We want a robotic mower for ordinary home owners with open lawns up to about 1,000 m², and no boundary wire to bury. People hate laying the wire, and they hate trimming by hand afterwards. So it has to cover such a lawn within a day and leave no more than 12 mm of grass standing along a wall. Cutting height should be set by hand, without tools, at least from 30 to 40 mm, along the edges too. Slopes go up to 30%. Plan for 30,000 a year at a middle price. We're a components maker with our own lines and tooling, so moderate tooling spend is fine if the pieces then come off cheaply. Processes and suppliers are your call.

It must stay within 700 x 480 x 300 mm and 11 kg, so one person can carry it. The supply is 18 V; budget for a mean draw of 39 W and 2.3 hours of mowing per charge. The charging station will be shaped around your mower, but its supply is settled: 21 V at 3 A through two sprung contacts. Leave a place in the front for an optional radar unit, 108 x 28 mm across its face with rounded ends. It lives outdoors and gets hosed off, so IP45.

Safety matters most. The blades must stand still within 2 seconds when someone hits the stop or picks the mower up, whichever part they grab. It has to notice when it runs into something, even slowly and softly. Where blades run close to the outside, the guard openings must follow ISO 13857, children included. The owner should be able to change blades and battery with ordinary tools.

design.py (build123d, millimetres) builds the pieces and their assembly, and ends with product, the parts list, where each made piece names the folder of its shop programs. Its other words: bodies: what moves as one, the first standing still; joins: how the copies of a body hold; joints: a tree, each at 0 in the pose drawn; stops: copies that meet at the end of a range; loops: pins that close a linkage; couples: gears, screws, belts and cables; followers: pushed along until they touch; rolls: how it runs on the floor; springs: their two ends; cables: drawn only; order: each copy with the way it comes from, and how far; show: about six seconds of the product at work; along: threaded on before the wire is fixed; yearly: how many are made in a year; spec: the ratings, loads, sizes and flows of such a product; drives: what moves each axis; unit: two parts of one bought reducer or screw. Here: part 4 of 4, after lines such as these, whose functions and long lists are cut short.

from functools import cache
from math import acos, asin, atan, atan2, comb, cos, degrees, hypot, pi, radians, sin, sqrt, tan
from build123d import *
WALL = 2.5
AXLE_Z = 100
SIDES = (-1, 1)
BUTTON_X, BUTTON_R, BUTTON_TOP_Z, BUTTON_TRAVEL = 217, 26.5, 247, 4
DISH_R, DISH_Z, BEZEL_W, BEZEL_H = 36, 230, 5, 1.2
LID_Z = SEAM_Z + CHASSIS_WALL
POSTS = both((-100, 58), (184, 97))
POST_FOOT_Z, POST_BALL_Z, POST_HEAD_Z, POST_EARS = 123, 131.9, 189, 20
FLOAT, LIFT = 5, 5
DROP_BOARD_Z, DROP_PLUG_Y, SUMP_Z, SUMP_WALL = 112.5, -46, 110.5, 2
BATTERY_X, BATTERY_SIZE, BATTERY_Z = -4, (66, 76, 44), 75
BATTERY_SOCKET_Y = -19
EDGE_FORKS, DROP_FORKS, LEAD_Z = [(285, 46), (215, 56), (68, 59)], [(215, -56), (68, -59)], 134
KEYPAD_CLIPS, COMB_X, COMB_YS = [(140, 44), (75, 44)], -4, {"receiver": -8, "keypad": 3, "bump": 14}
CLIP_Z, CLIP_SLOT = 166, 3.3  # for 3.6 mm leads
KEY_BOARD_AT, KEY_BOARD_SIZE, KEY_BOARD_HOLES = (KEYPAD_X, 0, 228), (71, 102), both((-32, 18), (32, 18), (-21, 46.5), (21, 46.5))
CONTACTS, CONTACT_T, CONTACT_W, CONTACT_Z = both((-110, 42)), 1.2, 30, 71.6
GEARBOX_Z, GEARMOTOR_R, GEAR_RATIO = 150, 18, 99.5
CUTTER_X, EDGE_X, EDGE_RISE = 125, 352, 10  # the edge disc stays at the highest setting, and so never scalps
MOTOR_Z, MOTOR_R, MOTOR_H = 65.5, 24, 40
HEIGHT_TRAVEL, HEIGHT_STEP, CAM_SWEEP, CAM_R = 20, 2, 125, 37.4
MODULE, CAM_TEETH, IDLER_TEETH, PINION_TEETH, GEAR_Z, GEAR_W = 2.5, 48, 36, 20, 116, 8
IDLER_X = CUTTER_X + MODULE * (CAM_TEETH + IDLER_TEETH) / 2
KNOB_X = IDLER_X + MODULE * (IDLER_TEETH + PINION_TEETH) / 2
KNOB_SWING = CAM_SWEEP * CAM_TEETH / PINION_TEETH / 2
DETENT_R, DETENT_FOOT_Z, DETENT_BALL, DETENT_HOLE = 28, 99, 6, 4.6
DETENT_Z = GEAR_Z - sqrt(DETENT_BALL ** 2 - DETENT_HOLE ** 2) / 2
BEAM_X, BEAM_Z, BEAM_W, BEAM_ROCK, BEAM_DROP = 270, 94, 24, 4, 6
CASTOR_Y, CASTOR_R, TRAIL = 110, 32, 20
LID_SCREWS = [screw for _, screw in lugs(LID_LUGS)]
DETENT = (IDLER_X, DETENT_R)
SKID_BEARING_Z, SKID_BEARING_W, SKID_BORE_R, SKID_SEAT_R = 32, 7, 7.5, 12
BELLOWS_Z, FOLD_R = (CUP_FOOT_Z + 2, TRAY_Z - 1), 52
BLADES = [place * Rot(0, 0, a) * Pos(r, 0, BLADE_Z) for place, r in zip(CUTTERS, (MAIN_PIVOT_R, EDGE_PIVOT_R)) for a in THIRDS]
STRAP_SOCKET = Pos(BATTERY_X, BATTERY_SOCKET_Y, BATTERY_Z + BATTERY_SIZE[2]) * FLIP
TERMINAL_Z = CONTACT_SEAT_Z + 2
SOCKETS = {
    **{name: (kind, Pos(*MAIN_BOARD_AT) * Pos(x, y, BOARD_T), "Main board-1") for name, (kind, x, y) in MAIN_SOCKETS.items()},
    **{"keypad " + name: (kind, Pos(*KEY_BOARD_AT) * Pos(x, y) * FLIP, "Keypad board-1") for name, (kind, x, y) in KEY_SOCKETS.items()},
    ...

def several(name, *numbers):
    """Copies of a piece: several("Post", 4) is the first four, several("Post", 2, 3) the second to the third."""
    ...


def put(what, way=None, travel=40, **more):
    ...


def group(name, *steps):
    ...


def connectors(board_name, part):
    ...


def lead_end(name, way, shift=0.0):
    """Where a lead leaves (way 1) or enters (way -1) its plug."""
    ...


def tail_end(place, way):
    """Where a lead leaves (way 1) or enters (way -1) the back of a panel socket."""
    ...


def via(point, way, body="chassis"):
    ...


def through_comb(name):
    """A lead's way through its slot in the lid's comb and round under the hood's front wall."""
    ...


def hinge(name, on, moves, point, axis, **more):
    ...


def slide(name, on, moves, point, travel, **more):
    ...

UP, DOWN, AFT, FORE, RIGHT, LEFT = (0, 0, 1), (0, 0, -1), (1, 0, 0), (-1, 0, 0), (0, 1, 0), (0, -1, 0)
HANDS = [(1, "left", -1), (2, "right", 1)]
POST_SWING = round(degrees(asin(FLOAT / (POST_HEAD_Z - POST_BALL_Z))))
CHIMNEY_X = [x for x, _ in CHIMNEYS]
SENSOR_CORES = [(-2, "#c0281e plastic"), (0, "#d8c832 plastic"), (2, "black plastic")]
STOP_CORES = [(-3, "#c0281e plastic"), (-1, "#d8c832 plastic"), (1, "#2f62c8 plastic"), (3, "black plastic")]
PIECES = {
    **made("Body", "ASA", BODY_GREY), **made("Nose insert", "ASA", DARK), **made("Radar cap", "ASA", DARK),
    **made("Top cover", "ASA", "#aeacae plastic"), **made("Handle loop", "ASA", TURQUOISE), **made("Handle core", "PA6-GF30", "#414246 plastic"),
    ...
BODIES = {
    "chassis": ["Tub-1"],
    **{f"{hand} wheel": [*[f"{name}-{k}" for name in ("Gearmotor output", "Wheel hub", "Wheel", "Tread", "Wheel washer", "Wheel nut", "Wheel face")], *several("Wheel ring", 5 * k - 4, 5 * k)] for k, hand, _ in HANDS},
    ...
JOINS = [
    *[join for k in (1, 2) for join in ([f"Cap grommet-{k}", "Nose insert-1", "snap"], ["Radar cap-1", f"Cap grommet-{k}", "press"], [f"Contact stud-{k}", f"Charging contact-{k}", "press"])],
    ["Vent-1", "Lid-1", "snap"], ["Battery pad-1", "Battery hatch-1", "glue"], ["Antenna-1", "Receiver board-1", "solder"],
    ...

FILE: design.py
JOINTS = [
    *[joint for k, hand, side in HANDS for joint in (
        hinge(f"{hand} wheel", "chassis", f"{hand} wheel", (0, side * GEARBOX_Z, AXLE_Z), LEFT),
        hinge(f"{hand} rotor", "chassis", f"{hand} rotor", (0, side * 80, AXLE_Z), LEFT))],
    hinge("height knob", "chassis", "knob", (KNOB_X, 0, GEAR_Z), UP, range=[-KNOB_SWING, KNOB_SWING], holds_by=["Idler gear-1", "Detent ball-1"]),
    hinge("idler", "chassis", "idler", (IDLER_X, 0, GEAR_Z), UP),
    hinge("height cam", "chassis", "cam", (CUTTER_X, 0, GEAR_Z), UP),
    slide("detent", "chassis", "detent", (*DETENT, DETENT_Z), [-1.3, 0]),
    slide("cutting height", "chassis", "motor cup", (CUTTER_X, 0, GEAR_Z), [-HEIGHT_TRAVEL / 2, HEIGHT_TRAVEL / 2]),
    hinge("main disc", "motor cup", "main disc", (CUTTER_X, 0, MOTOR_Z), UP),
    hinge("skid plate", "main disc", "skid plate", (CUTTER_X, 0, SKID_BEARING_Z), UP),
    hinge("edge disc", "chassis", "edge disc", (EDGE_X, 0, MOTOR_Z + EDGE_RISE), UP),
    *[hinge(f"blade {k + 1}", "main disc" if k < 3 else "edge disc", f"blade {k + 1}", place.position, UP) for k, place in enumerate(BLADES)],
    {"name": "castor beam", "type": "turn-slide", "on": "chassis", "moves": "beam", "at": [BEAM_X, 0, BEAM_Z], "axis": list(UP), "about": list(AFT),
     "range": {"slide": [-BEAM_DROP, 0], "turn": [-BEAM_ROCK, BEAM_ROCK]}, "lifted": True},  # it drops when the tail is lifted, and rocks on uneven ground
    *[joint for k, hand, side in HANDS for joint in (
        hinge(f"{hand} swivel", "beam", f"{hand} castor", (BEAM_X, side * CASTOR_Y, BEAM_Z), UP),
        hinge(f"{hand} castor wheel", f"{hand} castor", f"{hand} castor wheel", (BEAM_X + TRAIL, side * CASTOR_Y, CASTOR_R), LEFT))],
    slide("body lift", "chassis", "plungers", (*POSTS[0], LID_Z), [0, LIFT]),
    *[{"name": f"post {k + 1}", "type": "ball", "on": "plungers", "moves": f"post {k + 1}", "at": [x, y, POST_BALL_Z], "axis": list(UP), "range": [-POST_SWING, POST_SWING]} for k, (x, y) in enumerate(POSTS)],
    {"name": "body float", "type": "ball", "on": "post 1", "moves": "body", "at": [*POSTS[0], POST_HEAD_Z], "axis": list(UP), "range": [-POST_SWING - 1, POST_SWING + 1]},
    slide("stop button", "chassis", "button", (BUTTON_X, 0, DISH_Z), [-BUTTON_TRAVEL, 0]),
]

# Rails. +18 V: the battery (15 to 21 V) through a 10 A fuse, a shunt and the main switch, a transistor that the ON/OFF key closes and the controller keeps closed;
# 2.2 A mean, 9.8 A with all four motors at their limit. Switched off, the board takes microamperes.
# Charging: the station's 21 V, 3 A supply comes in by the contacts, a second switch and a diode. The controller opens that switch when the shunt
# shows the pack full, or its thermistor is under 0 or over 45 C.
# +5 V: step-down converter, 1 A, fed by +18 V or the station, for the motors' Hall sensors. +3.3 V: regulator, 0.4 A, for logic, receiver, antenna and sensors.
# Left and right wheel motor (0.9 A, limited to 2.3 A), main and edge motor (1.2 A, limited to 2.6 A): one 8 A three-phase driver each on the main board,
# which limits the current by itself while the controller commutates, through an 8-core lead with three phases, three Hall signals and their supply. There is no mechanical brake.
# Safety switches: Hall switches (on by 63 mT, off by 30) that report "safe" only while their magnet is near, so that a broken core or a lost magnet stops the mower.
#   Stop button: two switches, 102 to 21 mT, off after 3 of its 4 mm; through the keypad board and its lead.
#   Body lifted: one under each front plunger, 83 to 25 mT, off by 11 N on the post, which a level lift loads with 14 N; on 3-core leads.
#   Lifted by handle, tail or sides: one over the castor beam, 84 to 22 mT, off after 4.4 of its 6 mm of drop; on a 3-core lead.
# Any of them clears a latch, which at once, and without the controller, cuts all four drives and shorts their windings (7 A at first). The main disc
# stands in about 1.6 s with hot windings, 1.9 s with hot neodymium magnets too, and the wheels stay braked. The controller can set the latch again only when all are safe, after a key press and the buzzer's warning.
# Bumps: a three-axis Hall sensor under the lid reads the shift of the body's magnet, on a 4-core lead. Tilt and heading: the main board's accelerometer and gyro; past 25 degrees of tilt the controller clears the latch too.
# The station's homing field: two coils on the main board. Receiver and antenna: serial port, on 6-core leads that meet in the front chimney.
# Keys, buzzer and light: on 8-core leads that meet in the rear chimney.
# The leads that hang from the lid and from the top cover are 150 mm longer than drawn, and are plugged while these are held just above their places
# The slack of those under the lid's hood lies between its comb and the main board.
CABLES = [
    *[{"d": 4.5, "finish": "#d8c832 plastic", "through": [via((-10, side * 56, AXLE_Z + 8), (-0.6, -side, 0.5)), via((-22, side * 47, 119), (-0.7, -0.1 * side, 1)), via((-38, side * 48, 128), (-1, 0.1 * side, 0)),
                                                          via((-54.5, side * 50, 112), DOWN), lead_end(f"{hand} wheel", -1)]} for _, hand, side in HANDS],
    {"d": 4.5, "finish": "#2f62c8 plastic", "through": [via((CUTTER_X + 17, 0, MOTOR_Z + MOTOR_H - 3), UP, "motor cup"), via((CUTTER_X + 10, -4, 150), (-0.25, -0.1, 1), "motor cup"), via((CUTTER_X - 22, -18, 167), (-1, -0.4, 0), "motor cup"),
                                                        via((52, -40, 158), (-1, -0.2, -0.4)), via((12, -51, 136), (-1, -0.4, -0.3)), via((-34, -69, 129), (-1, -0.2, -0.25)), lead_end("main disc", -1)]},
    {"d": 4.5, "finish": "#2f62c8 plastic", "through": [via((EDGE_X, 0, MOTOR_Z + MOTOR_H + EDGE_RISE), UP), via((EDGE_X - 18, 12, LEAD_Z), (-1, 0.7, 0)), *[via((x, y, LEAD_Z), FORE) for x, y in EDGE_FORKS],
                                                        via((10, 63, 133), (-1, 0.1, 0)), via((-34, 70, 129), (-1, 0.1, -0.25)), lead_end("edge disc", -1)]},
    {"d": 4, "finish": "#c0281e plastic", "through": [tail_end(STRAP_SOCKET, 1), via((BATTERY_X - 12.5, BATTERY_SOCKET_Y, 137), FORE), via((-40, BATTERY_SOCKET_Y, 132), (-1, 0, -0.5)), via((-54.5, BATTERY_SOCKET_Y, 112), DOWN), lead_end("battery", -1)]},
    {"d": 2.4, "finish": "#c0281e plastic", "through": [via((CONTACTS[1][0] + 16, CONTACTS[1][1], TERMINAL_Z + 2.2), AFT), via((-52, 41, 79), AFT), via((-41.5, 39, 90), UP), via((-41.5, 35, 106), (0, -0.2, 1)), via((-48, 27.5, 116), (-1, -1, 0)), lead_end("charger", -1, 2)]},
    {"d": 2.4, "finish": "black plastic", "through": [via((CONTACTS[0][0] + 16, CONTACTS[0][1], TERMINAL_Z + 2.2), AFT), via((-78, -20, 78), RIGHT), via((-66, 13, 78), (1, 1.4, 0)), via((-52, 25, 79), (1, 0.5, 0)), via((-41.5, 28, 90), UP), via((-41.5, 28, 104), UP),
                                                     via((-48, 22.5, 113), (-1, -0.85, 0)), lead_end("charger", -1, -2)]},
    {"d": 3.6, "finish": "#c8c8c8 plastic", "through": [lead_end("keypad main", 1), via((140, 0, 207.6), AFT), via((161, 0, 210.2), AFT), lead_end("rear chimney", -1)]},
    {"d": 3.6, "finish": "#c8c8c8 plastic", "through": [tail_end(SOCKETS["rear chimney"][1], 1), via((CHIMNEY_X[1], 13, 168), (0, 1, -0.2)), via((162, 36, CLIP_Z), (-1, 1, 0)),
                                                        *[via((x, y, CLIP_Z), FORE) for x, y in KEYPAD_CLIPS], *through_comb("keypad"), via((-52.5, 0, 112), DOWN), lead_end("keypad", -1)]},
    {"d": 3.6, "finish": "#c8c8c8 plastic", "through": [lead_end("receiver board", 1), lead_end("front chimney", -1)]},
    {"d": 3.6, "finish": "#c8c8c8 plastic", "through": [tail_end(SOCKETS["front chimney"][1], 1), *through_comb("receiver"), via((-85, -3, 122), (-1, 0.1, -0.6)), lead_end("receiver", -1)]},
    {"d": 3.6, "finish": "#c8c8c8 plastic", "through": [lead_end("bump board", 1), via((44, 10, 149), FORE), *through_comb("bump"), via((-54, 29, 120), (0, 0.6, -1)), lead_end("bump", -1)]},
    {"d": 3.6, "finish": "#c8c8c8 plastic", "through": [lead_end("drop board", 1), via((BEAM_X - 11, DROP_PLUG_Y - 3, LEAD_Z), (-1, -0.3, 0)), *[via((x, y, LEAD_Z), FORE) for x, y in DROP_FORKS],
                                                      via((30, -42, 127), (-1, 0.4, 0)), via((-36, -34, 127), (-1, 0, -0.2)), via((-51.5, -34, 112), DOWN), lead_end("drop", -1)]},
    *[{"d": 1.2, "finish": colour, "through": [lead_end("stop board", 1, dy), via((168, dy - 2, 233), (-1, -0.4, 0)), via((153, dy - 15, 218), (-1, -0.7, -1)), via((138, dy - 24, 210), FORE), lead_end("keypad stop", -1, -dy)]} for dy, colour in STOP_CORES],
    *[{"d": 1.2, "finish": colour, "through": [lead_end(f"sensor {k}", 1, dy), via((-78, side * 48, 134 + side * dy * 0.7), (0, -side, 0)), via((-84, side * 32 - dy, 126), (-0.6, -0.5 * side, -1)),
                                               via((-104, side * 30 - dy, 110), (-1, 0.1 * side, -0.6)), lead_end(f"{hand} lift", -1, -dy)]} for k, hand, side in HANDS for dy, colour in SENSOR_CORES],
]


def drive_steps(k, side):
    out, inward, four = (0, side, 0), (0, -side, 0), (4 * k - 3, 4 * k)
    return [
        group(f"drive {k}", put(f"Motor flange-{k}"), put(f"Shaft seal-{k}", inward, 15), put([f"Flange seal-{k}", *several("Gearbox seal", *four)], inward, 15),
              put([f"Gearmotor {part}-{k}" for part in ("case", "rotor", "output")], inward, 60), put(several("Gearbox screw", *four), out, 15)),
        put(f"@drive {k}", out, 110), put(f"Wheel house-{k}", out, 50), put(several("Flange washer", *four), out, 20), put(several("Flange screw", *four), out, 20),
    ]


def wheel_steps(k, side):
    out = (0, side, 0)
    return [
        put(f"Wheel hub-{k}", out),
        group(f"wheel {k}", put(f"Wheel-{k}"), put(f"Tread-{k}", in_place="poured")), put(f"@wheel {k}", out, 55),  # the tread is injected round the wheel
        put(f"Wheel washer-{k}", out), put(f"Wheel nut-{k}", out),
        group(f"face {k}", put(f"Wheel face-{k}"), put(several("Wheel ring", 5 * k - 4, 5 * k), out, 15)), put(f"@face {k}", out),
    ]


def disc_steps(k, disc_name):
    three = (3 * k - 2, 3 * k)
    return [
        put(f"Cutter hub-{k}", DOWN),
        group(f"disc {k}", put(disc_name), *[put(several(name, *three), DOWN, 15) for name in ("Blade insert", "Blade", "Blade screw")]),
        put(f"@disc {k}", DOWN), put(several("Disc screw", *three), DOWN, 20),
    ]


def bearing_steps(k):
    lower, upper = [[f"Castor inner ring-{n}", f"Castor outer ring-{n}"] for n in (2 * k - 1, 2 * k)]
    return [put(lower, DOWN, 10), put(f"Castor spacer-{k}", UP, 25), put(upper, UP, 10)]


def castor_steps(k):
    return [
        group(f"castor {k}", put(f"Castor stem-{k}"), put(f"Axle washer-{2 * k - 1}", LEFT, 35), put(f"Castor wheel-{k}", LEFT, 35), put(f"Axle washer-{2 * k}", LEFT, 10), put(f"Stem pin-{k}", LEFT, 15), put(f"Stem collar-{k}", UP, 35)),
        put(f"@castor {k}", DOWN), put(f"Stem washer-{k}", UP, 10),
    ]


def board_steps(name, way):
    return [group(name, put(name), put(connectors(name, "socket"), way, 15))]


ORDER = [
    put("Tub-1"),
    *[step for k in (1, 2) for step in (group(f"contact {k}", put(f"Charging contact-{k}"), put(f"Contact stud-{k}", DOWN, 15), put(f"Contact seal-{k}", UP, 15)), put(f"@contact {k}", DOWN))],
    put(several("Contact nut", 2), UP, 70), put(several("Ring terminal", 2), UP, 70), put(several("Contact nut", 3, 4), UP, 70),
    *drive_steps(1, -1), *drive_steps(2, 1),
    *[group(name, put(name), put(connectors(name, "socket"), way, 15), put(connectors(name, "plug"), way, 15))
      for name, way in (("Drop board-1", UP), ("Sensor board-1", UP), ("Sensor board-2", UP), ("Stop board-1", UP), ("Bump board-1", DOWN))],
    put("@Drop board-1", UP), put(several("Drop board screw", 2), UP),
    put("Detent spring-1", UP), put("Detent ball-1", UP), put("Height cam-1", UP, 50), put("Idler gear-1", UP),
    group("spindle", put("Knob spindle-1"), put("Pinion-1", DOWN, 20)), put("@spindle", UP), put(several("Gear washer", 4), UP), put(several("Gear screw", 4), UP),
    group("cup", put("Motor cup-1"), put("Motor seal-1", UP, 100), put(["Cutter stator-1", "Cutter rotor-1"], UP, 130), put(several("Motor screw", 3), DOWN, 20)),
    put("@cup", UP, 130), put("Bellows-1", DOWN, 80), put(["Bellows tie-1", "Cup tie-1"], in_place="tied"),
    group("edge motor", put("Edge housing-1"), put("Motor seal-2", UP, 50), put(["Cutter stator-2", "Cutter rotor-2"], UP, 80), put(several("Motor screw", 4, 6), DOWN, 20), put("Housing seal-1", UP, 10)),
    put("@edge motor", DOWN, 90), put(several("Housing screw", 4), DOWN, 90),
    *board_steps("Main board-1", UP), put("@Main board-1", UP, 60), put(several("Main board screw", 8), UP, 65),
    group("strap", put("Battery strap-1"), put("Battery panel socket-1", DOWN, 50)), put("@strap", UP, 60), put(several("Strap screw", 2), UP, 65),
    put("Lid gasket-1", UP, 10),
    group("lid", put("Lid-1"), put("Vent-1", UP, 15), put("@Sensor board-1", DOWN), put("@Sensor board-2", DOWN), put(several("Sensor screw", 4), DOWN, 15),
          put("@Bump board-1", DOWN, 60), put(several("Bump board screw", 2), DOWN, 60), put(connectors("Lid-1", "socket"), UP, 25)),
    put(connectors("Main board-1", "plug"), UP, 55), put("@lid", UP, 100), put(several("Lid screw", len(LID_SCREWS)), UP),
    *[step for k in range(1, 5) for step in (group(f"post {k}", put(f"Plunger-{k}"), put(f"Post-{k}", DOWN, 75), put(f"Ball washer-{k}", DOWN, 10), put(f"Plunger magnet-{k}", DOWN, 10)), put(f"@post {k}", UP))],
    put(several("Lift spring", 4), UP, 75), put(several("Post seal", 4), UP, 60), put(several("Post cap", 4), UP, 70), put(several("Post screw", 8), UP), put(several("Post boot", 4), UP, 55),
    put([*several("Chimney seal", 2), "Spindle seal-1"], UP, 20),
    group("body", put("Body-1"), put(several("Post socket", 4), DOWN, 20), put("Nose insert-1", FORE, 70), put([*several("Nose screw", 4), *several("Corner screw", 2)], AFT, 20),
          put("Bump magnet-1", UP, 10), put(several("Cap grommet", 2), FORE, 50), put("Radar cap-1", FORE, 50)),
    put("@body", UP, 180),
    *board_steps("Keypad board-1", DOWN), *board_steps("Receiver board-1", DOWN),
    group("yoke", put("Button yoke-1"), put(several("Button magnet", 2), UP, 10)),
    group("console", put("Console-1"), put("Button seal-1", UP, 15), put("Button gland-1", UP, 15), put("Button spring-1", UP, 15), put("Stop button-1", UP),
          put("Keypad-1", DOWN), put("@Keypad board-1", DOWN), put(several("Keypad screw", len(KEY_BOARD_HOLES)), DOWN, 30), put("@Stop board-1", DOWN, 30), put(several("Stop board screw", 2), DOWN, 20),
          put("@yoke", DOWN, 15), put("Yoke screw-1", DOWN, 15), put(connectors("Keypad board-1", "plug"), DOWN, 25)),
    group("receiver", put("@Receiver board-1"), put("Antenna-1", UP, 15)),
    group("dome", put("Dome-1"), put("@receiver", DOWN), put(several("Receiver screw", 4), DOWN, 30), put(connectors("Receiver board-1", "plug"), DOWN, 25)),
    group("handle", put("Handle loop-1"), put("Handle core-1", DOWN, 60), put("Grip screw-1", DOWN, 25)),
    group("top", put("Top cover-1"), put("Console gasket-1", UP, 45), put("@dome", UP, 45), put("@console", UP, 45), put(several("Console washer", 10), DOWN, 20), put(several("Console screw", 10), DOWN, 20),
          put("@handle", UP, 60), put(several("Handle screw", 6), DOWN, 20)),
    put(connectors("Lid-1", "plug"), UP, 20), put("@top", UP, 70), put(several("Cover screw", 6), DOWN, 170), put("Height knob-1", path=[[0, 0, 12], [90, 0, 0]]),
    put("Tail skirt-1", DOWN, 110), put(several("Skirt screw", 6), DOWN, 110),
    group("beam", put("Castor beam-1"), put("Beam pin-1", AFT), put("Beam magnet-1", UP, 10), *bearing_steps(1), *bearing_steps(2), *castor_steps(1), *castor_steps(2)),
    put("@beam", DOWN, 90), put(several("Pin strap", 2), DOWN, 60), put(several("Saddle screw", 4), DOWN, 70),
    put("Rear guard-1", DOWN, 50), put(several("Guard screw", 6), DOWN, 55),
    put("Disc guard-1", DOWN), put(several("Disc guard screw", 3), DOWN),
    *disc_steps(1, "Main disc-1"), *disc_steps(2, "Edge disc-1"),
    group("skid", put("Skid hub-1"), put(["Skid inner ring-1", "Skid outer ring-1"], DOWN, 15), put("Skid spacer-1", DOWN, 10), put("Skid plate-1", DOWN, 10), put(several("Skid screw", 3), DOWN, 10)),
    put("@skid", DOWN, 20), put(several("Hub washer", 2), DOWN, 15), put(several("Hub screw", 2), DOWN, 25),
    put("Edge cage-1", DOWN), put(several("Cage screw", 4), DOWN),
    *wheel_steps(1, -1), *wheel_steps(2, 1),
    group("hatch", put("Battery hatch-1"), put("Hatch gasket-1", UP, 10), put("Battery pad-1", UP, 10)),
    put("Battery-1", DOWN, 125), put("@hatch", path=[[0, 0, -9], [-20, 0, 0], [0, 0, -75]]), put(several("Hatch screw", 4), DOWN, 30),
]

product = {
    "name": "Wire-free robotic lawn mower",
    "yearly": 30000,
    "pieces": PIECES,
    "bodies": BODIES,
    "joins": JOINS,
    "joints": JOINTS,
    "loops": [{"between": ["body", f"post {k + 1}"], "type": "ball", "at": [*POSTS[k], POST_HEAD_Z], "axis": list(UP)} for k in (1, 2, 3)],
    "stops": [
        *[{"joint": "height knob", "at": side * KNOB_SWING, "between": ["Height cam-1", "Motor cup-1"]} for side in SIDES],
        *[{"joint": "castor beam.turn", "at": side * BEAM_ROCK, "between": ["Castor beam-1", "Tub-1"]} for side in SIDES],
        {"joint": "castor beam.slide", "at": 0, "between": ["Beam pin-1", "Tub-1"]}, {"joint": "castor beam.slide", "at": -BEAM_DROP, "between": ["Beam pin-1", "Pin strap-1"]},
        *[{"joint": "post 1.tilt", "at": side * POST_SWING, "between": ["Body-1", "Lid-1"]} for side in SIDES],
        {"joint": "body lift", "at": 0, "between": ["Plunger-1", "Lid-1"]}, {"joint": "body lift", "at": LIFT, "between": ["Plunger-1", "Post cap-1"]},
        {"joint": "stop button", "at": 0, "between": ["Button yoke-1", "Console-1"]}, {"joint": "stop button", "at": -BUTTON_TRAVEL, "between": ["Stop button-1", "Button gland-1"]},
    ],
    "couples": [
        *[{"follows": f"{hand} rotor", "drive": f"{hand} wheel", "ratio": GEAR_RATIO, "between": [f"Gearmotor rotor-{k}", f"Gearmotor output-{k}"], "unit": True} for k, hand, _ in HANDS],
        {"follows": "idler", "drive": "height knob", "ratio": -PINION_TEETH / IDLER_TEETH, "between": ["Idler gear-1", "Pinion-1"]},
        {"follows": "height cam", "drive": "idler", "ratio": -IDLER_TEETH / CAM_TEETH, "between": ["Height cam-1", "Idler gear-1"]},
    ],
    "followers": [
        {"joint": "cutting height", "between": ["Motor cup-1", "Height cam-1"], "toward": -1},
        {"joint": "detent", "between": ["Detent ball-1", "Idler gear-1"], "toward": 1},
    ],
    "springs": [
        *[{"copy": f"Lift spring-{k + 1}", "from": ["plungers", [x, y, POST_FOOT_Z + 3]], "to": ["chassis", [x, y, LID_Z]]} for k, (x, y) in enumerate(POSTS)],
        *[{"copy": f"Post boot-{k + 1}", "from": ["chassis", [x, y, LID_Z + 3]], "to": [f"post {k + 1}", [x, y, LID_Z + 37]]} for k, (x, y) in enumerate(POSTS)],
        {"copy": "Bellows-1", "from": ["motor cup", [CUTTER_X, 0, BELLOWS_Z[0]]], "to": ["chassis", [CUTTER_X, 0, BELLOWS_Z[1]]]},
        {"copy": "Button spring-1", "from": ["chassis", [BUTTON_X, 0, DISH_Z + 1]], "to": ["button", [BUTTON_X, 0, BUTTON_TOP_Z - WALL]]},
        {"copy": "Detent spring-1", "from": ["chassis", [*DETENT, DETENT_FOOT_Z]], "to": ["detent", [*DETENT, DETENT_Z - 2]]},
    ],
    "drives": [
        *[{"joint": f"{hand} wheel", "by": [f"Gearmotor case-{k}", f"Gearmotor output-{k}"], "rated": 2.45, "peak": 6, "speed": 210} for k, hand, _ in HANDS],
        *[{"joint": name, "by": [f"Cutter stator-{k}", f"Cutter rotor-{k}"], "rated": 0.06, "peak": 0.13, "speed": 18000} for k, name in ((1, "main disc"), (2, "edge disc"))],
    ],
    "rolls": {"along": list(FORE), "wheels": [*[[f"{hand} wheel", f"Tread-{k}"] for k, hand, _ in HANDS], *[[f"{hand} castor wheel", f"Castor wheel-{k}"] for k, hand, _ in HANDS]]},
    "cables": CABLES,
    "order": ORDER,
    "show": [
        {"move": {"height knob": -KNOB_SWING}, "seconds": 0.8},
        {"move": {"height knob": KNOB_SWING / 2}, "seconds": 0.9},
        {"move": {"main disc": 1440, "edge disc": 1440, "roll": 450}, "seconds": 2, "steady": True},
        {"move": {"main disc": 1800, "edge disc": 1800, "post 1.tilt": 3}, "seconds": 0.4},
        {"move": {"main disc": 2880, "edge disc": 2880, "roll": 200, "post 1.tilt": 0, "left swivel": 180, "right swivel": 180}, "seconds": 1.5},
        {"move": {"stop button": -BUTTON_TRAVEL}, "seconds": 0.4},
    ],
    "spec": {"size": [630, 430, 260], "grams": 10000, "volts": 18, "watts": 39, "ip": 45, "run_hours": 2.3},
}
